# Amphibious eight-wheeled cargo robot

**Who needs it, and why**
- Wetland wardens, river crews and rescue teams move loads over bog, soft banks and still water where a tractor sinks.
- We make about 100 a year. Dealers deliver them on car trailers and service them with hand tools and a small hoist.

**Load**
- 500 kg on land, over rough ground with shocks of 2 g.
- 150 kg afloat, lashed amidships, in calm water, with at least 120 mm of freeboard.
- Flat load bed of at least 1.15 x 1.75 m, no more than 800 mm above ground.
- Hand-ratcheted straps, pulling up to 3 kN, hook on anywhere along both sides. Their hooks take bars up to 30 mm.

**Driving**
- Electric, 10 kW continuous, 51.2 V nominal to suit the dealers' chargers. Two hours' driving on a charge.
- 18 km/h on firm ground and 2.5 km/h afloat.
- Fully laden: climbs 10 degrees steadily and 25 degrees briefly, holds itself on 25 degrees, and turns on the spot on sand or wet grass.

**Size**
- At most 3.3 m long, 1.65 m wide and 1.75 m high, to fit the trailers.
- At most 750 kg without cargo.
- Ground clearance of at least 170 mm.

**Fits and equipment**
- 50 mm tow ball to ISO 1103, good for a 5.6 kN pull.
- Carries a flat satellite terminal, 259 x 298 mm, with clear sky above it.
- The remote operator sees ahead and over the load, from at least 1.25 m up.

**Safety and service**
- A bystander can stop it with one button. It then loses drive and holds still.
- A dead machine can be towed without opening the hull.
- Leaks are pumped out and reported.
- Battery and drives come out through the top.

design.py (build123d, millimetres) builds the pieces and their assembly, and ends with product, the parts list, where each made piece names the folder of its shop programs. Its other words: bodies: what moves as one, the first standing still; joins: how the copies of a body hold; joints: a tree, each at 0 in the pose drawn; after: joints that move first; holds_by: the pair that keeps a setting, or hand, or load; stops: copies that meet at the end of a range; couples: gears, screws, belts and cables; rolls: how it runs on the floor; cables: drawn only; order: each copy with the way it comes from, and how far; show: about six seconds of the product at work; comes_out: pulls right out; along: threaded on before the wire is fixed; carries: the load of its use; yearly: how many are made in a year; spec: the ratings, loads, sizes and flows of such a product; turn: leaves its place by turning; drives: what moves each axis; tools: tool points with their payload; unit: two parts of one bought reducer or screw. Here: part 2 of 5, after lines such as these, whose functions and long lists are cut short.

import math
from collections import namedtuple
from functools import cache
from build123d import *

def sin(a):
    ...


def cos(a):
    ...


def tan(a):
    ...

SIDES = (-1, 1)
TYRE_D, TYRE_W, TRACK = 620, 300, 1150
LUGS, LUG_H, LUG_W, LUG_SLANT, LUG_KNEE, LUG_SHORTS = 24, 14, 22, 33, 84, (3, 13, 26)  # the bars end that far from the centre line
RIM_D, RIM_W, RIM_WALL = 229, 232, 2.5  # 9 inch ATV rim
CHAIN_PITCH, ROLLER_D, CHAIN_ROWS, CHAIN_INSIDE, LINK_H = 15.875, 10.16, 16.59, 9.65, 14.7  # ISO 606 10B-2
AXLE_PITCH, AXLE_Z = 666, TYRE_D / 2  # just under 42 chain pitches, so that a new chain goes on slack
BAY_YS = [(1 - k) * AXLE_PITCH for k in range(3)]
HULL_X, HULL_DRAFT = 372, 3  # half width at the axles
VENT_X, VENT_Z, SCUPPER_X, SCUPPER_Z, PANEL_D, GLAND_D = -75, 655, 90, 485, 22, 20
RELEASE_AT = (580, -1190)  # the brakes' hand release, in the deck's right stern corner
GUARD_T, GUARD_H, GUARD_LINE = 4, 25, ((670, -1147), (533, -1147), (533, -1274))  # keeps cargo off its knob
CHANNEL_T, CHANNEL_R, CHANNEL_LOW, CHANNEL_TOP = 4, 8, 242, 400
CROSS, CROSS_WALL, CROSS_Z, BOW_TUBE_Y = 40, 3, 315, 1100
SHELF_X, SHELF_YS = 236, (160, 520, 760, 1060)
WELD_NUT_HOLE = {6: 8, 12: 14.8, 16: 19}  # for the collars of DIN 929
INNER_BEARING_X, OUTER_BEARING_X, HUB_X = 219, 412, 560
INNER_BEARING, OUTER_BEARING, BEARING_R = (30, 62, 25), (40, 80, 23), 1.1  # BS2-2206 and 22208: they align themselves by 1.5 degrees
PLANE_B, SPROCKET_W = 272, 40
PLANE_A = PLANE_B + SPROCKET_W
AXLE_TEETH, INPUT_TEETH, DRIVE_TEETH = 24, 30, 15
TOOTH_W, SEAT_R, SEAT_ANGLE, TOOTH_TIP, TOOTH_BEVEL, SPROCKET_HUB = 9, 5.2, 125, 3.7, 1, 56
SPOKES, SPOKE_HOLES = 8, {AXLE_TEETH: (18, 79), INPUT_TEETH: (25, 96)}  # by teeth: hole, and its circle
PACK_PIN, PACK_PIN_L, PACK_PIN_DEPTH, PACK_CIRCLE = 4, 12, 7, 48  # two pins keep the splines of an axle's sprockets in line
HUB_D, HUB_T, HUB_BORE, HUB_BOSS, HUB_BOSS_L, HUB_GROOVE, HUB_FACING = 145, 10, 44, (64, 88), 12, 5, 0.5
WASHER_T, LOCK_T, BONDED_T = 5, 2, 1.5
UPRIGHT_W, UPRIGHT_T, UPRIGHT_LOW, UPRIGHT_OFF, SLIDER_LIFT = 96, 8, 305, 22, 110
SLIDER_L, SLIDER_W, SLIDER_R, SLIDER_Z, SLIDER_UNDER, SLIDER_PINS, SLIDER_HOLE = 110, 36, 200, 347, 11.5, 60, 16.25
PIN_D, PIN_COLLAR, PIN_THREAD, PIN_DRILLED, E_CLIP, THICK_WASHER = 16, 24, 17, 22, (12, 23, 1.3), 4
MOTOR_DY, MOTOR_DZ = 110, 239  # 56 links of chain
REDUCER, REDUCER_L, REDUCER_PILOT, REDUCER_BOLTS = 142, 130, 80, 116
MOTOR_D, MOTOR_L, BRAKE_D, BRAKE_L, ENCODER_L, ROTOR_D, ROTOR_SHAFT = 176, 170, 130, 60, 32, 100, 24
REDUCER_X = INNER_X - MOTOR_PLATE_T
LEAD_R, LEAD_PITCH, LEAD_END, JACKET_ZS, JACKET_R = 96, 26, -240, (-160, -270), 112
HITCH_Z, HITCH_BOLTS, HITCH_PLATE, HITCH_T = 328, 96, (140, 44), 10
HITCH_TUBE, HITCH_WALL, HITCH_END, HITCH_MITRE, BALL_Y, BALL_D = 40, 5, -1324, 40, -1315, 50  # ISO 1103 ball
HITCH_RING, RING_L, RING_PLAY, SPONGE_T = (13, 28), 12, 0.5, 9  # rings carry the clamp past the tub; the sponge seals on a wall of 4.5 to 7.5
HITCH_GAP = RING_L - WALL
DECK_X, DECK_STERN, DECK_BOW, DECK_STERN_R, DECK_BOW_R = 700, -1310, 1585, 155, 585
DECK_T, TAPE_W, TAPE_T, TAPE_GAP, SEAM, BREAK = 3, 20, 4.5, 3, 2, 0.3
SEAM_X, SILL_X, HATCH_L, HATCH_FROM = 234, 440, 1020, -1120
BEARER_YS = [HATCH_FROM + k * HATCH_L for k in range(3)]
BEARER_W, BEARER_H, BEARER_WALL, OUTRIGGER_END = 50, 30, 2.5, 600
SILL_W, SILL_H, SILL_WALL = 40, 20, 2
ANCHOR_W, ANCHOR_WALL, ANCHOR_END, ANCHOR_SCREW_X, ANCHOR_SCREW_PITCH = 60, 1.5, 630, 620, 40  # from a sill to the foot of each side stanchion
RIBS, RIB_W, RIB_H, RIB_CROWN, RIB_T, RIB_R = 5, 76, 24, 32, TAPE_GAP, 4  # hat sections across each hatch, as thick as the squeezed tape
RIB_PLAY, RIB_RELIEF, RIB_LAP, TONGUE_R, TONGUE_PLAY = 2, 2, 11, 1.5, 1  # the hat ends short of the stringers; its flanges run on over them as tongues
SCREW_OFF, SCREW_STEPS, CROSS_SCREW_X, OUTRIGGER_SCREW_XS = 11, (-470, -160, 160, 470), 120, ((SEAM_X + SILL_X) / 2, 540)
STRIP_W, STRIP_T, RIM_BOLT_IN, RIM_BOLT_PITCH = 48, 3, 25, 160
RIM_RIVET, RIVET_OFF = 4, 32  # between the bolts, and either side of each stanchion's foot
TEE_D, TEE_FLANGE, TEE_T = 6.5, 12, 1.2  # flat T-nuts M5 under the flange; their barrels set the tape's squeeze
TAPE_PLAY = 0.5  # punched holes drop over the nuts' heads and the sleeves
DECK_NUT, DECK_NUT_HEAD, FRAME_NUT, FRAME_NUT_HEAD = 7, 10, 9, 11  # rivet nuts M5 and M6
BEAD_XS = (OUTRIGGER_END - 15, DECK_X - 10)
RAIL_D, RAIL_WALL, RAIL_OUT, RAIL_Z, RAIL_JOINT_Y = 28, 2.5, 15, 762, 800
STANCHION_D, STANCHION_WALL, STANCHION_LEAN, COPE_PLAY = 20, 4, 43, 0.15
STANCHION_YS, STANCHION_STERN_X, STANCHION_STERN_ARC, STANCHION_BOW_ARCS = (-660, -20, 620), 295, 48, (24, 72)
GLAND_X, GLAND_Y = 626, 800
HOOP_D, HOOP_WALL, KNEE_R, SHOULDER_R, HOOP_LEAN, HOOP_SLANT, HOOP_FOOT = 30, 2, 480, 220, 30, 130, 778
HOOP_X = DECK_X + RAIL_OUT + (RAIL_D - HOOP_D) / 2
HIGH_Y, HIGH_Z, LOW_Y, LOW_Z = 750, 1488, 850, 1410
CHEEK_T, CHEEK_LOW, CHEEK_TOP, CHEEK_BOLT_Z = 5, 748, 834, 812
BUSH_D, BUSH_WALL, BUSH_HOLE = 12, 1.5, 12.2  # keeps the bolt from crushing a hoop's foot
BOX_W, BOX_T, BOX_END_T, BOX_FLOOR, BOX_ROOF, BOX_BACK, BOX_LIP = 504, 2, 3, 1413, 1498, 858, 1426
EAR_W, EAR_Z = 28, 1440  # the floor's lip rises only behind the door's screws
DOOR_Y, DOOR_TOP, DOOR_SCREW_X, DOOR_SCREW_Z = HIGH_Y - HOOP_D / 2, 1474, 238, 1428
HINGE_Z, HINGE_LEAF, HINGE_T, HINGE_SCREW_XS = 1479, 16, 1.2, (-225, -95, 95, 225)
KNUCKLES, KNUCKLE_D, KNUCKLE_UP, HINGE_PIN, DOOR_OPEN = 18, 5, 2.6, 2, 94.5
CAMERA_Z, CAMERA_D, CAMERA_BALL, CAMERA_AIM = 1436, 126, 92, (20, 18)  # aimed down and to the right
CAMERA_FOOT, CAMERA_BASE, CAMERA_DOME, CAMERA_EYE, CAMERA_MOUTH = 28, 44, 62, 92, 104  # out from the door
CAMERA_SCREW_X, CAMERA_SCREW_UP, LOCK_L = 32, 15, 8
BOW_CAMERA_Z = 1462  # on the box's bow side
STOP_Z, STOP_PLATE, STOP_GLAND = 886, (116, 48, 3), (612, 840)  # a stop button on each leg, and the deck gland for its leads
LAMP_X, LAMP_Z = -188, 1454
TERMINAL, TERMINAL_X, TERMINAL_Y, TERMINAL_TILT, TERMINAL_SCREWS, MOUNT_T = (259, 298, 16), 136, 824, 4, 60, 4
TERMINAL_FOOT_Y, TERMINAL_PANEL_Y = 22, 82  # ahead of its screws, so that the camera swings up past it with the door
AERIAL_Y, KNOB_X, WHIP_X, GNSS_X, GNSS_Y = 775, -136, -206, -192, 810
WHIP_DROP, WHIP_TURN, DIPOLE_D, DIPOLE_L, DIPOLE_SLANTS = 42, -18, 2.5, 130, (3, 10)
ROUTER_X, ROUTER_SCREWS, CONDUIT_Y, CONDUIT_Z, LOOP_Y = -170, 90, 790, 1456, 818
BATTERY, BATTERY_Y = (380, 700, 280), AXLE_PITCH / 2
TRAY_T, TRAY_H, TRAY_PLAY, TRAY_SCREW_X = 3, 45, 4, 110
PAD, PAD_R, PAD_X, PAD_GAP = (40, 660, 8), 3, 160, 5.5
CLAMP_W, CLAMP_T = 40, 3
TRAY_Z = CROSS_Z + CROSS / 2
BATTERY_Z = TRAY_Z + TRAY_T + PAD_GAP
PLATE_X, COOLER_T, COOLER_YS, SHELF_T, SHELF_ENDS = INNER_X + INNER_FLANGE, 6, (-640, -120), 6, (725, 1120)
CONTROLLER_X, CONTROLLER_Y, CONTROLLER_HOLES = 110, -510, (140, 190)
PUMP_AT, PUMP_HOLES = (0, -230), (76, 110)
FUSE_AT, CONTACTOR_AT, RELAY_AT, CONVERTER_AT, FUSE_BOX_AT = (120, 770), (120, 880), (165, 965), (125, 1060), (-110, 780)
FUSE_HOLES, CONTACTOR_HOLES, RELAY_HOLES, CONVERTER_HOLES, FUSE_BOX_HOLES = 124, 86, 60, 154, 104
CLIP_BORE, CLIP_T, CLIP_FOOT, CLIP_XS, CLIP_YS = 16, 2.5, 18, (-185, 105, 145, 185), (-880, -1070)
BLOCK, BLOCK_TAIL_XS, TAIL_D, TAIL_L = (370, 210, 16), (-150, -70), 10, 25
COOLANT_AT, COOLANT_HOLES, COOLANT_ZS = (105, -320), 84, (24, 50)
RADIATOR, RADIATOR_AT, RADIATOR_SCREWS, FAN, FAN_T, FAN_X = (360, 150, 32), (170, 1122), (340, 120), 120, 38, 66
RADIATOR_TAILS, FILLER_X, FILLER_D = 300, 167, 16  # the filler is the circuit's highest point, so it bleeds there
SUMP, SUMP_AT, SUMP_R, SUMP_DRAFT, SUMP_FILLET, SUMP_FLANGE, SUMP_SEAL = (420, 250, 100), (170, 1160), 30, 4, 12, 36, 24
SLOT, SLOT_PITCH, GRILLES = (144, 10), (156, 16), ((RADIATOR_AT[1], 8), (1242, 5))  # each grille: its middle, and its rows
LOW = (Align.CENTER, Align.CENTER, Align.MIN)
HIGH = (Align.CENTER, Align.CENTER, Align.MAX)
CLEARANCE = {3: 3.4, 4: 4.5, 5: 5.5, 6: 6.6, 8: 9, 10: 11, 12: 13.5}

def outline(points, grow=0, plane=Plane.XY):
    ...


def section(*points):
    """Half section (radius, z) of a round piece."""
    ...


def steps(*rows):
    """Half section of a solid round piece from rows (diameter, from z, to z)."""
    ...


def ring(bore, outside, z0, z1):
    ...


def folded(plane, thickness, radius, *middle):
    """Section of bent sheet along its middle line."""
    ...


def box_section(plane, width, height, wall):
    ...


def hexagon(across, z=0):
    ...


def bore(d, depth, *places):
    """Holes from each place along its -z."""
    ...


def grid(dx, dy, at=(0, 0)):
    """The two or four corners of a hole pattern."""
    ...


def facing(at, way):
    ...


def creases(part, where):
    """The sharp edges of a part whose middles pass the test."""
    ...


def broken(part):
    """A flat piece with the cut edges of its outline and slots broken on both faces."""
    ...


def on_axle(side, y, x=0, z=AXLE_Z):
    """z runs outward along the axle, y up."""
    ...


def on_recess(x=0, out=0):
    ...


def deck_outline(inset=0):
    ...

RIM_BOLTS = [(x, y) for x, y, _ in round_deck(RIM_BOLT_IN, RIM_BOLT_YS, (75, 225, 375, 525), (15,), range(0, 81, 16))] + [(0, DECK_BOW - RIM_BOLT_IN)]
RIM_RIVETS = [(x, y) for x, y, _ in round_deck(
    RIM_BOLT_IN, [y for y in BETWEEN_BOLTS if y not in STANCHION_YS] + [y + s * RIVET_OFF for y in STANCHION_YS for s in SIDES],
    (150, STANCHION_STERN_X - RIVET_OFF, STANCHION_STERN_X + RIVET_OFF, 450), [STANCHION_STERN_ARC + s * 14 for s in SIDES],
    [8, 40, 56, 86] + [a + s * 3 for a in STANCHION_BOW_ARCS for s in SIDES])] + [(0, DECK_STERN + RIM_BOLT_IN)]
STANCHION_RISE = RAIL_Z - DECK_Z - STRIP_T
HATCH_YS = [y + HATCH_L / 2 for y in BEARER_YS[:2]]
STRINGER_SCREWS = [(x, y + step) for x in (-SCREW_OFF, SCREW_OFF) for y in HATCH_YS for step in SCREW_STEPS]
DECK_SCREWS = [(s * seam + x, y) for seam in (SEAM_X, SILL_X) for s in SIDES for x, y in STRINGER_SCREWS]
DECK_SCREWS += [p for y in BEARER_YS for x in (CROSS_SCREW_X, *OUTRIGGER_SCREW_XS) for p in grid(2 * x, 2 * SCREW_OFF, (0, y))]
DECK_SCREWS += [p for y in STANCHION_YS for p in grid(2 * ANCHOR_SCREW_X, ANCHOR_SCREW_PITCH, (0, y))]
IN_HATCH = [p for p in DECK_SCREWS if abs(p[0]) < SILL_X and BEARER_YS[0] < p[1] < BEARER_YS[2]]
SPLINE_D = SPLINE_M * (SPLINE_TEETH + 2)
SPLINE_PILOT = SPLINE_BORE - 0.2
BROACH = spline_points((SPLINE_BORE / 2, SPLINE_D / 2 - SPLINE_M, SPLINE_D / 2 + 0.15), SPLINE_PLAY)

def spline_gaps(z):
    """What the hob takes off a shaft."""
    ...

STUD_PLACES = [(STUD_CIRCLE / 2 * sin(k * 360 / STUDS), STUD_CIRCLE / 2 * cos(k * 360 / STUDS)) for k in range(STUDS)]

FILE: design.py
# Sleeves of the axle stack: (bore, outside, length, diameter of the nose that bears on a bearing's ring)
INNER_SPACER = (INNER_BEARING[0] + 0.2, INNER_BEARING[1] - 1, PLANE_B - SPROCKET_W / 2 - INNER_BEARING_X - INNER_BEARING[2], 37)
BLANK_SPACER = (SPLINE_D + 0.2, SPROCKET_HUB, SPROCKET_W, 0)
OUTER_SPACER = (OUTER_BEARING[0] + 0.2, 47, OUTER_BEARING_X - PLANE_A - SPROCKET_W / 2, 0)
EDGE, NOSE_L = 0.5, 3
PACK_PINS = grid(PACK_CIRCLE, 0)
BLANK_HOLES = [(x, y, SPROCKET_W) for x, y in PACK_PINS]


def sleeve(size):
    small, big, length, nose = size
    start = [(nose / 2 - EDGE, 0), (nose / 2, EDGE), (nose / 2, NOSE_L), (big / 2, NOSE_L)] if nose else [(big / 2 - EDGE, 0), (big / 2, EDGE)]
    with BuildPart() as part:
        revolve(section((small / 2 + EDGE, 0), *start, (big / 2, length - EDGE), (big / 2 - EDGE, length), (small / 2 + EDGE, length), (small / 2, length - EDGE), (small / 2, EDGE)), Axis.Z)
    return part.part


def make_inner_spacer():
    return sleeve(INNER_SPACER)


def make_blank_spacer():
    with BuildPart() as spacer:
        add(sleeve(BLANK_SPACER))
        bore(PACK_PIN, PACK_PIN_DEPTH, *BLANK_HOLES)
    return spacer.part


def make_outer_spacer():
    return sleeve(OUTER_SPACER)


def shaft_washer(d):
    with BuildPart() as washer:
        with BuildSketch():
            Circle(d / 2)
            Circle(CLEARANCE[12] / 2, mode=Mode.SUBTRACT)
        extrude(amount=WASHER_T)
    return washer.part


def make_end_washer():
    return shaft_washer(40)


def make_drive_washer():
    return shaft_washer(50)


# ======== Chain drive
def pitch_radius(teeth):
    return CHAIN_PITCH / 2 / sin(180 / teeth)


def groove_radius(teeth):
    """Between the two rows of teeth, under the chain's middle plates."""
    return round(pitch_radius(teeth) - LINK_H / 2 - 0.5, 1)


def tooth_gap(teeth, less=0):
    """One gap, open toward +y, that much inside its walls: mouth, start of the seat, root, end of the seat, mouth."""
    r, half, reach = pitch_radius(teeth), SEAT_ANGLE / 2, 8
    x, y = (SEAT_R - less) * sin(half), r - (SEAT_R - less) * cos(half)
    mouth = (x + reach * cos(half), y + reach * sin(half))
    return [(-mouth[0], mouth[1]), (-x, y), (0, r - SEAT_R + less), (x, y), mouth]


def sprocket_holes(teeth):
    """(diameter, depth, places) of the holes that lighten an axle's sprocket, and of those for its pins."""
    if teeth not in SPOKE_HOLES:
        return []
    (d, circle), web = SPOKE_HOLES[teeth], CHAIN_ROWS + TOOTH_W
    return [(d, web, [Rot(0, 0, (k + 0.5) * 360 / SPOKES) * Pos(circle / 2, 0, web / 2) for k in range(SPOKES)]),
            (PACK_PIN, PACK_PIN_DEPTH, [facing((x, y, s * SPROCKET_W / 2), (0, 0, s)) for x, y in PACK_PINS for s in SIDES])]


def sprocket(teeth):
    tip, hub, half, hole = round(pitch_radius(teeth) + TOOTH_TIP, 1), SPROCKET_HUB / 2, SPROCKET_W / 2, SPLINE_PILOT
    inner, outer = (CHAIN_ROWS - TOOTH_W) / 2, (CHAIN_ROWS + TOOTH_W) / 2
    side = [(groove_radius(teeth), inner), (tip - 3, inner), (tip, inner + TOOTH_BEVEL), (tip, outer - TOOTH_BEVEL), (tip - 3, outer), (hub, outer),
            (hub, half - EDGE), (hub - EDGE, half), (hole / 2 + EDGE, half), (hole / 2, half - EDGE)]
    gap = tooth_gap(teeth)
    with BuildSketch() as space:
        with BuildLine():
            ThreePointArc(*gap[1:4])
            Polyline(gap[3], gap[4], (0, tip + 2), gap[0], gap[1])
        make_face()
    with BuildPart() as wheel:
        revolve(section(*side, *[(r, -z) for r, z in side[::-1]]), Axis.Z)
        with BuildSketch():
            with PolarLocations(0, teeth):
                add(space.sketch)
        extrude(amount=half, both=True, mode=Mode.SUBTRACT)
        extrude(outline(BROACH), SPROCKET_W, both=True, mode=Mode.SUBTRACT)
        for d, depth, places in sprocket_holes(teeth):
            bore(d, depth, *places)
    return wheel.part


def make_axle_sprocket():
    return sprocket(AXLE_TEETH)


def make_input_sprocket():
    return sprocket(INPUT_TEETH)


def make_drive_sprocket():
    return sprocket(DRIVE_TEETH)


def chain(teeth, other_teeth, other):
    """A duplex loop round a sprocket at the origin and another at that place; its inner plates are one band"""
    other, r0, r1 = Vector(other), pitch_radius(teeth), pitch_radius(other_teeth)
    heading, wrap = math.degrees(math.atan2(other.Y, other.X)), math.degrees(math.acos((r0 - r1) / other.length))
    seats = []
    for centre, n, start, end in ((other, other_teeth, heading - wrap, heading + wrap), (Vector(), teeth, heading + wrap, heading - wrap + 360)):
        angles = [a for k in range(-n, n + 1) if start - 0.1 <= (a := 90 + k * 360 / n) <= end + 0.1]
        seats.append([centre + Vector(cos(a), sin(a)) * pitch_radius(n) for a in angles])
    pins = []
    for here, there in (seats, seats[::-1]):
        run = there[0] - here[-1]
        links = round(run.length / CHAIN_PITCH)
        pins += here + [here[-1] + run * (k / links) for k in range(1, links)]
    middle, inside = (CHAIN_ROWS - CHAIN_INSIDE) / 2, (CHAIN_ROWS + CHAIN_INSIDE) / 2
    with BuildSketch() as plates:
        for grow, mode in ((LINK_H / 2, Mode.ADD), (-LINK_H / 2, Mode.SUBTRACT)):
            at = lambda centre, r, a: centre + Vector(cos(heading + a), sin(heading + a)) * (r + grow)
            with BuildLine():
                far = ThreePointArc(at(other, r1, -wrap), at(other, r1, 0), at(other, r1, wrap))
                near = ThreePointArc(at(Vector(), r0, wrap), at(Vector(), r0, 180), at(Vector(), r0, -wrap))
                Line(far @ 1, near @ 0)
                Line(near @ 1, far @ 0)
            make_face(mode=mode)
    with BuildPart() as loop:
        with BuildSketch():
            with Locations(*pins):
                Circle(ROLLER_D / 2)
        extrude(amount=inside, both=True)
        extrude(plates.sketch, middle, both=True)
        for s in SIDES:
            extrude(Pos(0, 0, s * inside) * plates.sketch, s * 1.7)
            with BuildSketch(Plane.XY.offset(s * (inside + 1.7))):
                for a, b in zip(pins[::2], pins[1::2]):
                    SlotCenterPoint((a + b) / 2, b, LINK_H - 2)
            extrude(amount=s * 1.6)
    return loop.part


def make_axle_chain():
    return chain(AXLE_TEETH, AXLE_TEETH, (AXLE_PITCH, 0))


def make_input_chain():
    return chain(INPUT_TEETH, DRIVE_TEETH, (MOTOR_DY, MOTOR_DZ))


SLIDER_TOP = round(AXLE_Z + pitch_radius(AXLE_TEETH) - LINK_H / 2 - SLIDER_Z, 2)
SLIDER_END = SLIDER_TOP - SLIDER_R + math.sqrt(SLIDER_R**2 - SLIDER_L**2 / 4)
PIN_PLACES = grid(SLIDER_PINS, 0)
PIN_SHOULDER = UPRIGHT_OFF - SLIDER_W / 2
PIN_GROOVE = (PIN_SHOULDER + SLIDER_W + 0.2, PIN_SHOULDER + SLIDER_W + 0.25 + E_CLIP[2])
PIN_L = PIN_SHOULDER + SLIDER_W + 4


def make_tensioner_upright():
    """Straddles a cross tube beside the chain; the origin lies between the bolts, at their lowest."""
    half, low, saddle = UPRIGHT_W / 2, UPRIGHT_LOW - SLIDER_Z, TRAY_Z - SLIDER_Z
    right = [(CROSS / 2 + 0.2, saddle), (CROSS / 2 + 0.2, low), (half - 14, low), (half, saddle), (half, SLIDER_LIFT + 13)]
    with BuildPart() as upright:
        with BuildSketch() as sketch:
            Polygon(*right, *[(-x, y) for x, y in right[::-1]], align=None)
            fillet(sketch.vertices(), 4)
            with Locations(*[(x, SLIDER_LIFT / 2) for x, _ in PIN_PLACES]):
                SlotCenterToCenter(SLIDER_LIFT, CLEARANCE[10], rotation=90, mode=Mode.SUBTRACT)
        extrude(amount=-UPRIGHT_T)
    return upright.part


def make_slider():
    """Lifts the chain's upper run, which is the slack one when the robot drives ahead."""
    half = SLIDER_L / 2
    with BuildPart() as slider:
        with BuildSketch():
            with BuildLine():
                Polyline((-half, SLIDER_END), (-half, -SLIDER_UNDER), (half, -SLIDER_UNDER), (half, SLIDER_END))
                ThreePointArc((half, SLIDER_END), (0, SLIDER_TOP), (-half, SLIDER_END))
            make_face()
            with Locations(*PIN_PLACES):
                Circle(SLIDER_HOLE / 2, mode=Mode.SUBTRACT)
        extrude(amount=SLIDER_W)
    return slider.part


def make_slider_pin():
    """Its bolt clamps the collar to the upright."""
    with BuildPart() as pin:
        revolve(steps((PIN_COLLAR, 0, PIN_SHOULDER), (PIN_D, PIN_SHOULDER, PIN_GROOVE[0]), (E_CLIP[0], *PIN_GROOVE), (PIN_D, PIN_GROOVE[1], PIN_L)), Axis.Z)
        chamfer(pin.edges().sort_by(Axis.Z)[-1], EDGE)
        bore(10, PIN_THREAD, Rot(180, 0, 0))
        bore(8.5, PIN_DRILLED, Rot(180, 0, 0))
    return pin.part


def make_slider_clip():
    groove, outside, thickness = E_CLIP
    with BuildPart() as clip:
        with BuildSketch():
            Circle(outside / 2)
            Circle(groove / 2, mode=Mode.SUBTRACT)
            Rectangle(outside, 0.85 * groove, align=(Align.MIN, Align.CENTER), mode=Mode.SUBTRACT)
        extrude(amount=thickness)
    return clip.part


# ======== Geared motor: z = 0 on the reducer's face
MOTOR_END = -REDUCER_L - MOTOR_L
SHAFT_SHOULDER = PLANE_B - SPROCKET_W / 2 - REDUCER_X
LEVER_Z, LEVER_D = MOTOR_END - BRAKE_L + 8, 12


def make_reducer_housing():
    with BuildPart() as housing:
        with BuildSketch():
            RectangleRounded(REDUCER, REDUCER, 12)
        extrude(amount=-30)
        revolve(steps((MOTOR_D, -REDUCER_L, 15 - REDUCER_L), (REDUCER - 4, 15 - REDUCER_L, -30), (REDUCER_PILOT, -30, 7)), Axis.Z)
        revolve(steps((ROTOR_SHAFT + 4, -REDUCER_L, -110), (118, -110, -50), (45.1, -50, 7)), Axis.Z, mode=Mode.SUBTRACT)
        bore(12, 24, *grid(REDUCER_BOLTS, REDUCER_BOLTS))
    return housing.part


def make_reducer_output():
    """Planet carrier, and a shaft with the axles' spline."""
    end = SHAFT_SHOULDER + SPROCKET_W - 1
    with BuildPart() as shaft:
        revolve(steps((110, -66, -50.1), (45, -50.1, SHAFT_SHOULDER), (SPLINE_D, SHAFT_SHOULDER, end)), Axis.Z)
        with Locations((0, 0, -66)):
            with PolarLocations(32.5, 3):
                Cylinder(26, 36, align=HIGH)
        extrude(spline_gaps(SHAFT_SHOULDER), SPROCKET_W, mode=Mode.SUBTRACT)
        bore(12, 32, (0, 0, end))
    return shaft.part


def make_motor_stator():
    """A water jacket with two hose tails underneath; the phase leads leave a closed terminal box through glands."""
    with BuildPart() as stator:
        revolve(steps((MOTOR_D - 16, MOTOR_END, MOTOR_END + 12), (MOTOR_D, MOTOR_END + 12, -REDUCER_L)), Axis.Z)
        with Locations((0, LEAD_R - 10, LEAD_END + 20)):
            Box(3 * LEAD_PITCH + 12, 40, 70, align=LOW)
        with Locations(*[(k * LEAD_PITCH, LEAD_R, LEAD_END) for k in (-1, 0, 1)]):
            Cylinder(9, 20, align=LOW)
        with Locations(*[facing((0, -JACKET_R, z), (0, 1, 0)) for z in JACKET_ZS]):
            Cylinder(TAIL_D / 2, TAIL_L + 2, align=LOW)
        revolve(steps((ROTOR_SHAFT + 0.1, MOTOR_END, MOTOR_END + 20), (ROTOR_D + 2, MOTOR_END + 20, -REDUCER_L - 20), (ROTOR_SHAFT + 0.1, -REDUCER_L - 20, -REDUCER_L)), Axis.Z, mode=Mode.SUBTRACT)
    return stator.part


def make_motor_rotor():
    """Encoder stub, brake disc, magnet drum and sun pinion on one shaft."""
    tail = MOTOR_END - BRAKE_L
    with BuildPart() as rotor:
        revolve(steps((10, tail - 20, tail), (ROTOR_SHAFT, tail, MOTOR_END - 18), (112, MOTOR_END - 18, MOTOR_END - 8), (ROTOR_SHAFT, MOTOR_END - 8, MOTOR_END + 20.1),
                      (ROTOR_D, MOTOR_END + 20.1, -REDUCER_L - 20.1), (ROTOR_SHAFT, -REDUCER_L - 20.1, -106), (12, -106, -68)), Axis.Z)
    return rotor.part


def make_motor_brake():
    """Spring-applied, with a lever for the hand release's cable."""
    with BuildPart() as brake:
        revolve(steps((BRAKE_D, MOTOR_END - BRAKE_L, MOTOR_END)), Axis.Z)
        with Locations(facing((0, LEAD_R + 6, LEVER_Z), (0, 1, 0))):
            Cylinder(LEVER_D / 2, 42, align=HIGH)
        revolve(steps((ROTOR_SHAFT + 4, MOTOR_END - BRAKE_L, MOTOR_END - 18.3), (118, MOTOR_END - 18.3, MOTOR_END - 7.7), (ROTOR_SHAFT + 4, MOTOR_END - 7.7, MOTOR_END)), Axis.Z, mode=Mode.SUBTRACT)
    return brake.part


def make_motor_encoder():
    tail = MOTOR_END - BRAKE_L
    with BuildPart() as encoder:
        revolve(steps((58, tail - ENCODER_L, tail)), Axis.Z)
        with Locations((0, 33, tail - ENCODER_L / 2)):
            Box(16, 14, 16)
        revolve(steps((11, tail - 22, tail - 1), (ROTOR_SHAFT + 4, tail - 1, tail)), Axis.Z, mode=Mode.SUBTRACT)
    return encoder.part


# ======== Wheels
BEAD_R, DISC_Z, DISC_T = RIM_D / 2, HUB_X + HUB_T - TRACK / 2, 4
NUT_SEAT, NUT_CONE = 14, 3  # the nuts' 60 degree cones centre the wheel
CROWN_R = TYRE_D / 2 - LUG_H
CARCASS = [(BEAD_R + 12, RIM_W / 2), (150, 139), (190, TYRE_W / 2), (232, 142), (264, 116), (286, 68), (CROWN_R, 0)]
TREAD = [(205, 147), (238, 145), (273, 121), (299, 71), (TYRE_D / 2, 0)]
LINER = [(BEAD_R - 5, RIM_W / 2 - 10), (BEAD_R + 14, RIM_W / 2 - 10), (155, 131), (190, 142), (229, 134), (258, 110), (278, 65), (CROWN_R - 8, 20)]  # the air's room


def tyre_section(half, foot):
    curve = half + [(r, -w) for r, w in half[-2::-1]]
    with BuildSketch(Plane.XZ) as sketch:
        with BuildLine():
            Spline(*curve)
            Polyline(curve[-1], (foot, curve[-1][1]), (foot, curve[0][1]), curve[0])
        make_face()
    return sketch.sketch


def make_tyre():
    """Kneed chevron bars of three lengths, staggered from side to side; they thin out over the shoulder."""
    pitch, half, bars = 360 / LUGS, LUG_W / 2, []
    across = Vector(cos(LUG_SLANT), -sin(LUG_SLANT)) * half
    with BuildPart() as envelope:
        revolve(tyre_section(TREAD, 200), Axis.Z, revolution_arc=60)
    for k, short in enumerate(LUG_SHORTS):
        nose, knee = [Vector(w * tan(LUG_SLANT), w) for w in (short + half, LUG_KNEE)]
        end = Vector(knee.X + 6, TYRE_W / 2 + 5)
        with BuildPart() as bar:
            with BuildSketch(Plane.YZ.offset(180)):
                with BuildLine():
                    Polyline(nose - across, knee - across * 0.85, end - Vector(4, 0), end + Vector(4, 0), knee + across * 0.85, nose + across)
                    ThreePointArc(nose + across, nose + across.rotate(Axis.Z, -90), nose - across)
                make_face()
            extrude(amount=140)
            add(Rot(0, 0, -20) * envelope.part, mode=Mode.INTERSECT)
        for stagger, shape in ((0, bar.part), (1.5, mirror(bar.part, Plane.XY))):
            bars += [Rot(0, 0, (n - k + stagger) * pitch - 92) * shape for n in range(0, LUGS, len(LUG_SHORTS))]
    with BuildPart() as tyre:
        revolve(tyre_section(CARCASS, BEAD_R), Axis.Z)
        add(bars)
        revolve(section(*LINER, *[(r, -w) for r, w in LINER[::-1]]), Axis.Z, mode=Mode.SUBTRACT)
    return tyre.part


def make_rim():
    half, well = RIM_W / 2, BEAD_R - 16
    barrel = [(well, 25), (BEAD_R, 45), (BEAD_R, half), (BEAD_R + 9, half), (BEAD_R + 11, half + 3), (BEAD_R + 10, half + 9), (BEAD_R + 7, half + 9), (BEAD_R + 6, half + RIM_WALL + 1),
              (BEAD_R - RIM_WALL, half + 1), (BEAD_R - RIM_WALL, 46), (well - RIM_WALL, 26)]
    with BuildPart() as rim:
        revolve(section(*barrel, *[(r, -w) for r, w in barrel[::-1]]), Axis.Z)
        revolve(section((30, DISC_Z), (76, DISC_Z), (well - 1, DISC_Z + 18), (well - 1, DISC_Z + 18 + DISC_T), (75, DISC_Z + DISC_T), (30, DISC_Z + DISC_T)), Axis.Z)
        with Locations(*[(x, y, DISC_Z + DISC_T) for x, y in STUD_PLACES]):
            CounterSinkHole(NUT_SEAT / 2, NUT_SEAT / 2 + NUT_CONE * tan(30), DISC_T, 60)
        with Locations(facing((0, -BEAD_R + 8, 36), (0, 1, 1))):
            Cylinder(4.5, 32, align=LOW)
    return rim.part


# ======== Hitch
def hitch_flange(thickness, hole):
    with BuildPart() as plate:
        with BuildSketch():
            RectangleRounded(*HITCH_PLATE, 6)
            with Locations(*grid(HITCH_BOLTS, 0)):
                Circle(hole / 2, mode=Mode.SUBTRACT)
        extrude(amount=thickness)
    return plate.part


def make_hitch_plate():
    return hitch_flange(HITCH_T, CLEARANCE[12])


def make_hitch_gasket():
    return hitch_flange(SPONGE_T, HITCH_RING[1] + RING_PLAY)


HITCH_ROOT = on_recess(out=HITCH_GAP + HITCH_T).position
BALL_HOLE = WELD_NUT_HOLE[16]


def make_hitch_tube():
    """Origin on the hitch plate; the open end is cut back underneath."""
    with BuildPart() as tube:
        extrude(box_section(Plane.XZ, HITCH_TUBE, HITCH_TUBE, HITCH_WALL), 300, both=True)
        split(bisect_by=Plane((0, 0, 0), z_dir=(0, -1, -tan(HULL_DRAFT))))
        split(bisect_by=Plane((0, HITCH_END - HITCH_ROOT.Y, 0), z_dir=(0, 1, tan(HITCH_MITRE))))
        bore(BALL_HOLE, HITCH_WALL, (0, BALL_Y - HITCH_ROOT.Y, HITCH_TUBE / 2))
    return tube.part


def make_tow_ball():
    with BuildPart() as ball:
        revolve(section((0, -20), (8, -20), (8, 0), (19, 0), (19, 7), (14, 12), (14, 30), (0, 30)), Axis.Z)
        with Locations((0, 0, 45)):
            Sphere(BALL_D / 2)
        split(bisect_by=Plane.XY.offset(68), keep=Keep.BOTTOM)
        with Locations(*grid(42, 0)):
            Box(10, 40, 12, align=LOW, mode=Mode.SUBTRACT)
    return ball.part


# ======== Deck
STRINGER_YS = (BEARER_YS[0] - BEARER_W / 2, BEARER_YS[2] + BEARER_W / 2)
CROSS_BEARER_X = SEAM_X - BEARER_W / 2
OUTRIGGER_X = SEAM_X + BEARER_W / 2
KEY_HOLE, SILL_L = 16, HATCH_L - BEARER_W
SILL_SCREWS = [(x, y) for x in (-SCREW_OFF, SCREW_OFF) for y in SCREW_STEPS]
OUTRIGGER_SCREWS = [p for x in OUTRIGGER_SCREW_XS for p in grid(0, 2 * SCREW_OFF, (x, 0))]
ANCHOR_X, ANCHOR_SCREWS = SILL_X + SILL_W / 2, grid(0, ANCHOR_SCREW_PITCH, (ANCHOR_SCREW_X, 0))
RIB_YS = [y + k * HATCH_L / (RIBS + 1) for y in BEARER_YS[:2] for k in range(1, RIBS + 1)]
TONGUE_X, TONGUE_W = CROSS_BEARER_X + RIB_LAP, (RIB_W - RIB_CROWN) / 2 - RIB_R - RIB_RELIEF
STRINGER_CLIPS = [facing((0, y, -BEARER_H), (0, 0, -1)) for y in CLIP_YS]
BEARER_CLIPS = [facing((x - math.copysign(CLIP_FOOT, x), 0, -BEARER_H), (0, 0, -1)) for x in CLIP_XS]

def make_stringer():
    """Its top is z = 0; the screws into the posts go in through the top wall"""
    with BuildPart() as tube:
        extrude(box_section(Plane.XZ.offset(-STRINGER_YS[1]).shift_origin((0, STRINGER_YS[1], -BEARER_H / 2)), BEARER_W, BEARER_H, BEARER_WALL), STRINGER_YS[1] - STRINGER_YS[0])
        bore(DECK_NUT, BEARER_WALL, *STRINGER_SCREWS)
        bore(KEY_HOLE, BEARER_WALL, *[(0, y) for y in BAY_YS])
        bore(CLEARANCE[8], BEARER_H, *[(0, y) for y in BAY_YS])
        with Locations(*STRINGER_CLIPS):
            CounterSinkHole(FRAME_NUT / 2, FRAME_NUT_HEAD / 2, BEARER_WALL, 90)
    return tube.part


def bearer(start, end, screws):
    with BuildPart() as tube:
        extrude(box_section(Plane.YZ.offset(start).shift_origin((start, 0, -BEARER_H / 2)), BEARER_W, BEARER_H, BEARER_WALL), end - start)
        bore(DECK_NUT, BEARER_WALL, *screws)
    return tube.part


def make_cross_bearer():
    with BuildPart() as tube:
        add(bearer(-CROSS_BEARER_X, CROSS_BEARER_X, grid(2 * CROSS_SCREW_X, 2 * SCREW_OFF)))
        with Locations(*BEARER_CLIPS):
            CounterSinkHole(FRAME_NUT / 2, FRAME_NUT_HEAD / 2, BEARER_WALL, 90)
    return tube.part


def make_outrigger():
    return bearer(OUTRIGGER_X, OUTRIGGER_END, OUTRIGGER_SCREWS)


def make_sill():
    """Between two outriggers, under the outer edge of a side hatch"""
    with BuildPart() as tube:
        extrude(box_section(Plane.XZ.shift_origin((0, 0, -SILL_H / 2)), SILL_W, SILL_H, SILL_WALL), SILL_L / 2, both=True)
        bore(DECK_NUT, SILL_WALL, *SILL_SCREWS)
    return tube.part


def make_rail_anchor():
    """Takes the straps' pull from a stanchion's foot into the sill. Its top is z = 0"""
    with BuildPart() as tube:
        extrude(box_section(Plane.YZ.offset(ANCHOR_X).shift_origin((ANCHOR_X, 0, -SILL_H / 2)), ANCHOR_W, SILL_H, ANCHOR_WALL), ANCHOR_END - ANCHOR_X)
        bore(DECK_NUT, ANCHOR_WALL, *ANCHOR_SCREWS)
    return tube.part


def make_bearer_tape():
    with BuildPart() as tape:
        with BuildSketch():
            with Locations(*grid(2 * SEAM_X, 0, (0, BEARER_YS[1]))):
                Rectangle(BEARER_W - 8, STRINGER_YS[1] - STRINGER_YS[0] - 8)
            with Locations(*grid(2 * SILL_X, 0, (0, BEARER_YS[1]))):
                Rectangle(BEARER_W - 8, 2 * HATCH_L)
            with Locations(*[(0, y) for y in BEARER_YS]):
                Rectangle(2 * OUTRIGGER_END, BEARER_W - 8)
            with Locations(*[p for y in STANCHION_YS for p in grid(ANCHOR_X + ANCHOR_END, 0, (0, y))]):
                Rectangle(ANCHOR_END - ANCHOR_X, ANCHOR_W)
            with Locations(*DECK_SCREWS):
                Circle((DECK_NUT_HEAD + TAPE_PLAY) / 2, mode=Mode.SUBTRACT)
            with Locations(*[p for y in RIB_YS for p in grid(0, RIB_W - TONGUE_W, (0, y))]):  # notched for the ribs' tongues; the seal runs on outside them
                Rectangle(2 * (TONGUE_X + TONGUE_PLAY), TONGUE_W + 2 * TONGUE_PLAY, mode=Mode.SUBTRACT)
        extrude(amount=TAPE_T)
    return tape.part


def make_rim_tape():
    with BuildPart() as tape:
        with BuildSketch():
            add(deck_outline(RIM_BOLT_IN - TAPE_W / 2))
            add(deck_outline(RIM_BOLT_IN + TAPE_W / 2), mode=Mode.SUBTRACT)
            with Locations(*RIM_BOLTS, *RIM_RIVETS):
                Circle((TEE_D + 2 * TAPE_PLAY) / 2, mode=Mode.SUBTRACT)
        extrude(amount=TAPE_T)
    return tape.part


def make_well_tape():
    with BuildPart() as tape:
        with BuildSketch():
            with Locations(SUMP_AT):
                Rectangle(*[size + TAPE_W for size in SUMP_LINE])
                Rectangle(*[size - TAPE_W for size in SUMP_LINE], mode=Mode.SUBTRACT)
            with Locations(*SUMP_SCREWS):
                Circle((TEE_D + 2 * TAPE_PLAY) / 2, mode=Mode.SUBTRACT)
        extrude(amount=TAPE_T)
    return tape.part


def make_seam_bead():
    """Fills a seam from the bearers' tape to the rim's"""
    with BuildPart() as bead:
        Box(BEAD_XS[1] - BEAD_XS[0], SEAM, DECK_T, align=LOW)
    return bead.part


def deck_piece(x0, x1, y0, y1, thickness, holes=(), width=0):
    """What lies of the deck's outline between those lines; with a width, only a strip along its edge."""
    holes = [(RIM_RIVET + 0.2, p) for p in RIM_RIVETS] + [(CLEARANCE[5], p) for p in RIM_BOLTS + DECK_SCREWS] + list(holes)
    with BuildPart() as piece:
        with BuildSketch():
            add(deck_outline())
            if width:
                add(deck_outline(width), mode=Mode.SUBTRACT)
            Polygon((x0, y0), (x1, y0), (x1, y1), (x0, y1), align=None, mode=Mode.INTERSECT)
            for d in sorted({d for d, _ in holes}):
                with Locations(*[p for size, p in holes if size == d]):
                    Circle(d / 2, mode=Mode.SUBTRACT)
        extrude(amount=thickness)
    return piece.part


PAST = 2000


def make_side_panel():
    return broken(deck_piece(SILL_X + SEAM / 2, PAST, BEARER_YS[0] + SEAM / 2, BEARER_YS[2] - SEAM / 2, DECK_T, [(GLAND_D + 0.5, (GLAND_X, GLAND_Y)), (GLAND_D + 0.5, STOP_GLAND)]))


def make_stern_panel():
    return broken(deck_piece(-PAST, PAST, -PAST, BEARER_YS[0] - SEAM / 2, DECK_T, [(PANEL_D + 0.5, RELEASE_AT)]))


def make_bow_panel():
    """Air goes down into the cooling well by the forward slots, and up through the radiator by the others"""
    holes = [(CLEARANCE[5], p) for p in SUMP_SCREWS + grid(*RADIATOR_SCREWS, RADIATOR_AT)] + [(FILLER_D + 2, (RADIATOR_AT[0] + FILLER_X, RADIATOR_AT[1]))]
    with BuildPart() as panel:
        add(deck_piece(-PAST, PAST, BEARER_YS[2] + SEAM / 2, PAST, DECK_T, holes))
        with BuildSketch():
            for y, rows in GRILLES:
                with Locations((SUMP_AT[0], y)):
                    with GridLocations(*SLOT_PITCH, 2, rows):
                        SlotOverall(*SLOT)
        extrude(amount=DECK_T, mode=Mode.SUBTRACT)
    return broken(panel.part)


def hatch(left, right):
    """From seam to seam."""
    with BuildPart() as lid:
        with BuildSketch():
            RectangleRounded(right - left - SEAM, HATCH_L - SEAM, 3)
            with Locations(*[(x - (left + right) / 2, y - HATCH_YS[0]) for x, y in IN_HATCH if left < x < right and y < BEARER_YS[1]]):
                Circle(CLEARANCE[5] / 2, mode=Mode.SUBTRACT)
        extrude(amount=DECK_T)
    return broken(lid.part)


def make_hatch():
    return hatch(-SEAM_X, SEAM_X)


def make_hatch_rib():
    """Carries the cargo from a hatch straight onto both stringers, and lifts out with the hatch. Its top is z = 0"""
    web, top, low = (RIB_CROWN - RIB_T) / 2, -RIB_T / 2, RIB_T / 2 - RIB_H
    with BuildPart() as rib:
        extrude(folded(Plane.YZ, RIB_T, RIB_R, (-RIB_W / 2, top), (-web, top), (-web, low), (web, low), (web, top), (RIB_W / 2, top)), TONGUE_X, both=True)
        with Locations(*grid(2 * TONGUE_X, 0)):
            Box(2 * (RIB_LAP + RIB_PLAY), RIB_W - 2 * TONGUE_W, RIB_H, align=HIGH, mode=Mode.SUBTRACT)
        fillet(creases(rib.part, lambda c: abs(c.Z - top) < 0.01), TONGUE_R)
    return rib.part


def make_side_hatch():
    """Over the chains, their tensioners and the reducers' bolts."""
    return hatch(SEAM_X, SILL_X)


def make_side_strip():
    return broken(deck_piece(0, PAST, BEARER_YS[0], BEARER_YS[2], STRIP_T, width=STRIP_W))


def make_stern_strip():
    return broken(deck_piece(-PAST, PAST, -PAST, BEARER_YS[0], STRIP_T, width=STRIP_W))


def make_bow_strip():
    return broken(deck_piece(-PAST, PAST, BEARER_YS[2], PAST, STRIP_T, width=STRIP_W))


def make_knob_guard():
    """Keeps cargo from turning the brakes' hand release; both its ends stand on the stern strip."""
    with BuildPart() as guard:
        extrude(folded(Plane.XY.offset(GUARD_H / 2), GUARD_T, GUARD_T, *GUARD_LINE), GUARD_H / 2, both=True)
    return guard.part


# ======== Rail and arch
RAIL_X = DECK_X + RAIL_OUT
# Each half of the rail: (y of its cross run, bend radius)
STERN_RAIL, BOW_RAIL = (DECK_STERN - RAIL_OUT, DECK_STERN_R + RAIL_OUT), (DECK_BOW + RAIL_OUT, DECK_BOW_R + RAIL_OUT)


def bent_tube(d, wall, radius, *corners):
    with BuildPart() as tube:
        with BuildLine() as path:
            FilletPolyline(*corners, radius=radius)
        with BuildSketch(Plane(corners[0], z_dir=Vector(corners[1]) - Vector(corners[0]))):
            Circle(d / 2)
            Circle(d / 2 - wall, mode=Mode.SUBTRACT)
        sweep(path=path.wire())
    return tube.part


def rail_corners(y):
    return [(-RAIL_X, RAIL_JOINT_Y, 0), (-RAIL_X, y, 0), (RAIL_X, y, 0), (RAIL_X, RAIL_JOINT_Y, 0)]


def rail_half(y, radius):
    return bent_tube(RAIL_D, RAIL_WALL, radius, *rail_corners(y))


def make_stern_rail():
    return rail_half(*STERN_RAIL)


def make_bow_rail():
    return rail_half(*BOW_RAIL)


STANCHION_L = STANCHION_RISE / cos(STANCHION_LEAN)
COPE_R, COPE_LAND = RAIL_D / 2 + COPE_PLAY, 10.5


def make_stanchion():
    """Mitred to lean outward, and notched for the rail."""
    with BuildPart() as post:
        revolve(ring(STANCHION_D - 2 * STANCHION_WALL, STANCHION_D, -STANCHION_D, STANCHION_L - COPE_LAND), Axis.Z)
        split(bisect_by=Plane(Rot(0, -STANCHION_LEAN, 0)))
        with Locations((0, 0, STANCHION_L)):
            Cylinder(COPE_R, 2 * STANCHION_D, rotation=(90, 0, 0), mode=Mode.SUBTRACT)
    return post.part


def make_arch_cheek():
    with BuildPart() as cheek:
        with BuildSketch() as sketch:
            half = (LOW_Y - HIGH_Y) / 2
            Polygon((-half - 45, CHEEK_LOW), (half + 45, CHEEK_LOW), (half + 22, CHEEK_TOP), (-half - 22, CHEEK_TOP), align=None)
            fillet(sketch.vertices(), 8)
            with Locations(*grid(2 * half, 0, (0, CHEEK_BOLT_Z))):
                Circle(CLEARANCE[8] / 2, mode=Mode.SUBTRACT)
        extrude(amount=CHEEK_T)
    return broken(cheek.part)


def make_stop_plate():
    """Lies behind both hoops of a leg, so that they shield the stop button between them."""
    with BuildPart() as plate:
        with BuildSketch():
            RectangleRounded(*STOP_PLATE[:2], 4)
            Circle((PANEL_D + 0.5) / 2, mode=Mode.SUBTRACT)
        extrude(amount=-STOP_PLATE[2])
    return plate.part


HOOP_RADII = (KNEE_R, SHOULDER_R, SHOULDER_R, KNEE_R)


def hoop_corners(top):
    """From the right foot over knee and shoulder to the left foot."""
    slant = HOOP_SLANT + KNEE_R * tan(HOOP_LEAN / 2) + SHOULDER_R * tan(45 - HOOP_LEAN / 2)
    right = [(HOOP_X, 0, HOOP_FOOT), (HOOP_X, 0, top - slant * cos(HOOP_LEAN)), (HOOP_X - slant * sin(HOOP_LEAN), 0, top)]
    return right + [(-x, y, z) for x, y, z in right[::-1]]


def hoop(top):
    with BuildPart() as tube:
        add(bent_tube(HOOP_D, HOOP_WALL, HOOP_RADII, *hoop_corners(top)))
        bore(BUSH_HOLE, 2 * HOOP_X + HOOP_D + 2, facing((HOOP_X + HOOP_D / 2 + 1, 0, CHEEK_BOLT_Z), (1, 0, 0)))
    return tube.part


def make_foot_bush():
    with BuildPart() as bush:
        revolve(ring(BUSH_D - 2 * BUSH_WALL, BUSH_D, 0, HOOP_D), Axis.Z)
    return bush.part


HINGE_PILOT, HINGE_SCREW_Z = 2.8, HIGH_Z
HINGE_HOLES = [facing((x, -HOOP_D / 2, HINGE_SCREW_Z), (0, -1, 0)) for x in HINGE_SCREW_XS]
LEAD_HOLE, GROMMET_T, LEAD_Z, LEAD_X, LEAD_WAY = 12, 2, 850, -155, Vector(0, sin(20), -cos(20))
LEAD_HOLES = [facing((HOOP_D / 2 - HOOP_X, 0, LEAD_Z), (1, 0, 0)), facing(Vector(LEAD_X, 0, HIGH_Z) + LEAD_WAY * HOOP_D / 2, LEAD_WAY)]


def make_high_hoop():
    """The terminal's supply runs inside its left half."""
    with BuildPart() as tube:
        add(hoop(HIGH_Z))
        bore(HINGE_PILOT, 5, *HINGE_HOLES)
        bore(LEAD_HOLE, 8, *LEAD_HOLES)
    return tube.part


def make_low_hoop():
    return hoop(LOW_Z)


# The box's pieces have the hoops for two of their corners.
BOX_FRONT = DOOR_Y + BOX_T
ROOF_HOLES = grid(TERMINAL_SCREWS, 0, (TERMINAL_X, TERMINAL_Y))
ROUTER_HOLES = grid(ROUTER_SCREWS, 0, (ROUTER_X, AERIAL_Y + 32))
CAMERA_SCREWS, CAMERA_SCREW_Z = grid(2 * CAMERA_SCREW_X, 0, (0, CAMERA_SCREW_UP)), CAMERA_Z + CAMERA_SCREW_UP
ON_BACK = Plane((0, BOX_BACK + BOX_T, 0), x_dir=(-1, 0, 0), z_dir=(0, 1, 0)).location
ON_BOW_CAMERA = ON_BACK * Pos(0, BOW_CAMERA_Z)
ON_STOPS = [on_axle(s, (HIGH_Y + LOW_Y) / 2, HOOP_X - HOOP_D / 2, STOP_Z) for s in SIDES]


def box_end(hole):
    front, floor = BOX_FRONT + BOX_T, BOX_FLOOR + BOX_T
    with BuildPart() as plate:
        with BuildSketch():
            Polygon((front, floor + 3), (front + 3, floor), (BOX_BACK, floor), (BOX_BACK, BOX_ROOF - 3), (BOX_BACK - 3, BOX_ROOF), (HIGH_Y, BOX_ROOF), (front, HIGH_Z), align=None)
            with Locations((HIGH_Y, HIGH_Z), (LOW_Y, LOW_Z)):
                Circle(HOOP_D / 2 + 0.1, mode=Mode.SUBTRACT)
            if hole:
                with Locations((CONDUIT_Y, CONDUIT_Z)):
                    Circle(hole / 2, mode=Mode.SUBTRACT)
        extrude(amount=BOX_END_T)
    return plate.part


def make_box_end():
    return box_end(0)


def make_box_gland_end():
    return box_end(GLAND_D + 0.5)


def make_box_roof():
    top, back, r = BOX_ROOF + BOX_T / 2, BOX_BACK + BOX_T / 2, HOOP_D / 2 + 0.1
    start = HIGH_Y + math.sqrt(r**2 - (BOX_ROOF - HIGH_Z) ** 2)
    end = LOW_Z + math.sqrt(r**2 - (BOX_BACK - LOW_Y) ** 2)
    with BuildPart() as roof:
        extrude(folded(Plane.YZ, BOX_T, BOX_T, (start, top), (back, top), (back, end)), BOX_W / 2, both=True)
        bore(CLEARANCE[6], BOX_T, *[(x, y, BOX_ROOF + BOX_T) for x, y in ROOF_HOLES])
        bore(12.5, BOX_T, (GNSS_X, GNSS_Y, BOX_ROOF + BOX_T), (TERMINAL_X, TERMINAL_Y, BOX_ROOF + BOX_T))
        bore(PANEL_D + 0.5, BOX_T, ON_BOW_CAMERA)
    return roof.part


CLINCH_HOLE = 8.7


def make_box_floor():
    """The holes under the terminal's screws let the key in and water out."""
    low, front = BOX_FLOOR + BOX_T / 2, BOX_FRONT + BOX_T / 2
    end = LOW_Y - math.sqrt((HOOP_D / 2 + 0.1) ** 2 - (BOX_FLOOR - LOW_Z) ** 2)
    with BuildPart() as floor:
        extrude(folded(Plane.YZ, BOX_T, BOX_T, (front, EAR_Z), (front, low), (end, low)), BOX_W / 2, both=True)
        with Locations((0, front, BOX_LIP)):
            Box(BOX_W - 2 * EAR_W, 2 * BOX_T, EAR_Z - BOX_LIP, align=LOW, mode=Mode.SUBTRACT)
        bore(CLINCH_HOLE, BOX_T, *[facing((s * DOOR_SCREW_X, BOX_FRONT, DOOR_SCREW_Z), (0, -1, 0)) for s in SIDES])
        for d, places in ((12, ROOF_HOLES), (CLEARANCE[4], ROUTER_HOLES), (CLEARANCE[6], [(KNOB_X, AERIAL_Y), (WHIP_X, AERIAL_Y)])):
            bore(d, BOX_T, *[(x, y, BOX_FLOOR + BOX_T) for x, y in places])
    return floor.part


def make_box_door():
    with BuildPart() as door:
        with BuildSketch():
            with Locations((0, (BOX_FLOOR + DOOR_TOP) / 2)):
                RectangleRounded(BOX_W, DOOR_TOP - BOX_FLOOR, 2)
            for d, places in ((CLEARANCE[6], grid(2 * DOOR_SCREW_X, 0, (0, DOOR_SCREW_Z))), (CLEARANCE[4], grid(2 * CAMERA_SCREW_X, 0, (0, CAMERA_SCREW_Z))),
                              (12, [(0, CAMERA_SCREW_Z)]), (8.2, [(LAMP_X, LAMP_Z)])):
                with Locations(*places):
                    Circle(d / 2, mode=Mode.SUBTRACT)
        extrude(amount=-BOX_T)
    return broken(door.part)


def hinge_leaf(side):
    """With every second knuckle; the upper leaf has the pin."""
    pitch, clear = BOX_W / KNUCKLES, KNUCKLE_D / 2 + 0.3
    with BuildPart() as leaf:
        with Locations((0, side * (HINGE_LEAF + clear) / 2)):
            Box(BOX_W, HINGE_LEAF - clear, HINGE_T, align=LOW)
        with GridLocations(2 * pitch, 0, KNUCKLES // 2, 1):
            with Locations((side * pitch / 2, side * clear / 2)):
                Box(pitch - 0.2, clear, HINGE_T, align=LOW)
            with Locations((side * pitch / 2, 0, KNUCKLE_UP)):
                Cylinder(KNUCKLE_D / 2, pitch - 0.2, rotation=(0, 90, 0))
        with Locations((0, 0, KNUCKLE_UP)):
            Cylinder(HINGE_PIN / 2 + 0.05 * (side < 0), BOX_W, rotation=(0, 90, 0), mode=Mode.ADD if side > 0 else Mode.SUBTRACT)
        if side > 0:
            bore(3.7, HINGE_T, *[(x, HINGE_SCREW_Z - HINGE_Z, HINGE_T) for x in HINGE_SCREW_XS])
    return leaf.part


def make_upper_leaf():
    return hinge_leaf(1)


def make_lower_leaf():
    return hinge_leaf(-1)


def make_terminal_mount():
    with BuildPart() as mount:
        with BuildSketch():
            with Locations((0, TERMINAL_FOOT_Y)):
                RectangleRounded(104, 68, 8)
            Circle(6.25, mode=Mode.SUBTRACT)
            with Locations(*grid(TERMINAL_SCREWS, 0)):
                Circle(CLEARANCE[6] / 2, mode=Mode.SUBTRACT)
        extrude(amount=MOUNT_T)
    return mount.part


def make_satellite_terminal():
    with BuildPart() as terminal:
        with BuildSketch(Plane((0, TERMINAL_FOOT_Y, 0))):
            RectangleRounded(108, 68, 8)
        with BuildSketch(Plane((0, TERMINAL_FOOT_Y, 44))):
            RectangleRounded(166, 98, 10)
        loft()
        panel = Plane(Location((0, TERMINAL_PANEL_Y, 51), (-TERMINAL_TILT, 0, 0)))
        with BuildSketch(panel):
            RectangleRounded(*TERMINAL[:2], 6)
        extrude(amount=-TERMINAL[2] + 4)
        with BuildSketch(panel.offset(4 - TERMINAL[2])):
            RectangleRounded(TERMINAL[0] - 6, TERMINAL[1] - 6, 6)
        with BuildSketch(panel.offset(-TERMINAL[2] - 2)):
            RectangleRounded(180, 200, 6)
        loft()
        with Locations(*[(s * 35, TERMINAL_FOOT_Y - 44, 27) for s in SIDES]):
            Box(26, 50, 15, mode=Mode.SUBTRACT)
        bore(6, 14, *[Pos(p) * Rot(180, 0, 0) for p in grid(TERMINAL_SCREWS, 0)])
    return terminal.part


# The turret camera: z = 0 on the door. Its ball is aimed by hand, and a set screw under the cowl clamps it.
ON_LOCK = facing((0, -CAMERA_BALL / 2 - LOCK_L, CAMERA_EYE), (0, -1, 0))


def make_camera_foot():
    """Stands the camera off far enough for its base to clear the hinge."""
    with BuildPart() as foot:
        with BuildSketch():
            with Locations((0, 3)):
                RectangleRounded(84, 44, 8)
        extrude(amount=CAMERA_FOOT)
        bore(4, 10, *[Pos(p) * Rot(180, 0, 0) for p in CAMERA_SCREWS])
    return foot.part


def make_camera_base():
    with BuildPart() as base:
        revolve(steps((CAMERA_D, CAMERA_FOOT, CAMERA_BASE)), Axis.Z)
        chamfer(base.edges().filter_by(GeomType.CIRCLE), 1)
    return base.part


def make_camera_cowl():
    r = CAMERA_D / 2
    with BuildPart() as cowl:
        with BuildSketch(Plane.XZ):
            with BuildLine():
                Polyline((r, CAMERA_DOME), (r, CAMERA_BASE), (0, CAMERA_BASE), (0, CAMERA_DOME + r))
                CenterArc((0, CAMERA_DOME), r, 0, 90)
            make_face()
        revolve(axis=Axis.Z)
        split(bisect_by=Plane.XY.offset(CAMERA_MOUTH), keep=Keep.BOTTOM)
        with Locations((0, 0, CAMERA_EYE)):
            Sphere(CAMERA_BALL / 2 + 0.1, mode=Mode.SUBTRACT)
        bore(4, 2 * LOCK_L, ON_LOCK * Pos(0, 0, LOCK_L / 2))
    return cowl.part


FACE_Z, FACE_D = 36, 56


def make_camera_ball():
    with BuildPart() as ball:
        Sphere(CAMERA_BALL / 2)
        split(bisect_by=Plane.XY.offset(FACE_Z), keep=Keep.BOTTOM)
    return ball.part


def make_camera_window():
    """Black face with the lens and the lamp's pane."""
    with BuildPart() as window:
        revolve(section((0, 0), (FACE_D / 2, 0), (FACE_D / 2 - 5, 3), (14, 3), (12, 1), (7, 1), (5, 3), (0, 3.5)), Axis.Z)
        with BuildSketch(Plane.XY.offset(3)):
            with Locations((0, 18)):
                SlotOverall(18, 6)
        extrude(amount=-1, mode=Mode.SUBTRACT)
    return window.part


def make_camera_lock():
    with BuildPart() as screw:
        revolve(steps((4, -LOCK_L, 0)), Axis.Z)
        chamfer(screw.edges().sort_by(Axis.Z)[0], 0.45)
        extrude(hexagon(2), -2.3, mode=Mode.SUBTRACT)
    return screw.part


def make_bow_camera():
    """A small wide-angle camera that looks ahead from the box's bow side"""
    with BuildPart() as camera:
        revolve(steps((PANEL_D, -14, 0), (34, 0, 20), (18, 20, 25)), Axis.Z)
        fillet(camera.edges().sort_by(Axis.Z)[-1], 4)
    return camera.part


def make_router():
    with BuildPart() as router:
        with BuildSketch():
            with Locations((0, 16)):
                RectangleRounded(112, 62, 4)
        extrude(amount=26)
        bore(4, 9, *[Pos(x - ROUTER_X, y - AERIAL_Y) * Rot(180, 0, 0) for x, y in ROUTER_HOLES])
        bore(6, 9, *[Pos(x - ROUTER_X, 0) * Rot(180, 0, 0) for x in (KNOB_X, WHIP_X)])
    return router.part


def make_knob_aerial():
    with BuildPart() as aerial:
        revolve(steps((9, -4, 0), (6, 0, 9)), Axis.Z)
        with Locations((0, 0, -21)):
            Sphere(18)
    return aerial.part


def make_whip_aerial():
    """A stem with two thin dipoles across the robot."""
    with BuildPart() as aerial:
        revolve(steps((8, -WHIP_DROP - 3, 3 - WHIP_DROP), (4, 3 - WHIP_DROP, -8), (9, -8, 0), (6, 0, 9)), Axis.Z)
        for side, slant in zip(SIDES, DIPOLE_SLANTS):
            with Locations((0, side * 0.7 * DIPOLE_D, -WHIP_DROP)):
                Cylinder(DIPOLE_D / 2, DIPOLE_L, rotation=(0, 90 - slant, 0))
    return aerial.part


def make_gnss_aerial():
    with BuildPart() as aerial:
        revolve(section((0, -12), (6, -12), (6, 0), (20, 0), (20, 6), (15, 24), (0, 24)), Axis.Z)
        fillet(aerial.edges().sort_by(Axis.Z)[-1], 7)
    return aerial.part


def make_status_lamp():
    with BuildPart() as lamp:
        revolve(steps((8, -12, 0), (11, 0, 2), (6, 2, 7)), Axis.Z)
        fillet(lamp.edges().sort_by(Axis.Z)[-1], 2.5)
    return lamp.part


CONDUIT_D = 18
CONDUIT_OFF = Vector(0, 14, -20)  # from the high hoop's middle line, at its crown


def make_cable_tie():
    """Round the high hoop and the conduit beside it."""
    with BuildPart() as tie:
        with BuildSketch():
            for grow, mode in ((1.2, Mode.ADD), (0, Mode.SUBTRACT)):
                r0, r1, far = HOOP_D / 2 + grow, CONDUIT_D / 2 + grow, CONDUIT_OFF.length
                turn = math.degrees(math.acos((r0 - r1) / far))
                with BuildLine():
                    big = CenterArc((0, 0), r0, turn, 360 - 2 * turn)
                    small = CenterArc((far, 0), r1, -turn, 2 * turn)
                    Line(big @ 1, small @ 0)
                    Line(small @ 1, big @ 0)
                make_face(mode=mode)
        extrude(amount=2.4, both=True)
    return tie.part


# ======== Battery and electrics
TRAY_X, TRAY_Y = BATTERY[0] / 2 + TRAY_PLAY, BATTERY[1] / 2 + TRAY_PLAY
TRAY_HOLES = grid(2 * TRAY_SCREW_X, AXLE_PITCH)
POLE_X, POLE_Y = 120, BATTERY[1] / 2 - 45
SHELF_Z, COOLER_Z = CHANNEL_TOP + SHELF_T, CHANNEL_TOP + COOLER_T


def make_battery_tray():
    mid, notch = TRAY_T / 2, TRAY_T + 1
    with BuildPart() as tray:
        for plane, half, along in ((Plane.XZ, TRAY_X + mid, TRAY_Y), (Plane.YZ, TRAY_Y + mid, TRAY_X)):
            extrude(folded(plane, TRAY_T, TRAY_T, (-half, TRAY_H), (-half, mid), (half, mid), (half, TRAY_H)), along - notch, both=True)
        bore(CLEARANCE[6], TRAY_T, *[(x, y, TRAY_T) for x, y in TRAY_HOLES])
        bore(120, TRAY_T, *[(0, k * 190, TRAY_T) for k in (-1, 0, 1)])
    return tray.part


def make_battery_pad():
    with BuildPart() as pad:
        with BuildSketch():
            RectangleRounded(*PAD[:2], PAD_R)
        extrude(amount=PAD[2])
    return pad.part


def make_battery():
    with BuildPart() as battery:
        with BuildSketch():
            RectangleRounded(*BATTERY[:2], 10)
        extrude(amount=BATTERY[2])
        with Locations(*[(x, y, BATTERY[2]) for x, y in grid(2 * POLE_X, 0, (0, POLE_Y))]):
            Cylinder(16, 8, align=LOW)
            Cylinder(5, 24, align=LOW)
        with Locations((0, POLE_Y, BATTERY[2])):
            Box(30, 20, 16, align=LOW)
        with Locations(*[(0, s * BATTERY[1] / 2, BATTERY[2] - 50) for s in SIDES]):
            Box(130, 50, 30, mode=Mode.SUBTRACT)
    return battery.part


def make_battery_clamp():
    mid, leg, top = CLAMP_T / 2, BATTERY[0] / 2 + 4.5, BATTERY_Z + BATTERY[2] - CHANNEL_TOP + CLAMP_T / 2
    with BuildPart() as clamp:
        extrude(folded(Plane.XZ, CLAMP_T, CLAMP_T, (-PLATE_X, mid), (-leg, mid), (-leg, top), (leg, top), (leg, mid), (PLATE_X, mid)), CLAMP_W / 2, both=True)
        bore(CLEARANCE[6], CLAMP_T, *[(x, y, CLAMP_T) for x, y in grid(2 * SHELF_X, 0)])
    return clamp.part


COOLER_FIXINGS = [(s * SHELF_X, -y) for s in SIDES for y in SHELF_YS[:2]]
CLAMP_FIXINGS = [(s * SHELF_X, y) for s in SIDES for y in SHELF_YS[:2]]
SHELF_FIXINGS = [(s * SHELF_X, y) for s in SIDES for y in SHELF_YS[2:]]
CONTROLLER_FIXINGS = [p for s in SIDES for p in grid(*CONTROLLER_HOLES, (s * CONTROLLER_X, CONTROLLER_Y))]
COOLER_TAPS = grid(*PUMP_HOLES, PUMP_AT) + grid(0, COOLANT_HOLES, COOLANT_AT)
SHELF_TAPS = grid(FUSE_HOLES, 0, FUSE_AT) + grid(CONTACTOR_HOLES, 0, CONTACTOR_AT) + grid(CONVERTER_HOLES, 0, CONVERTER_AT) + grid(FUSE_BOX_HOLES, 0, FUSE_BOX_AT)
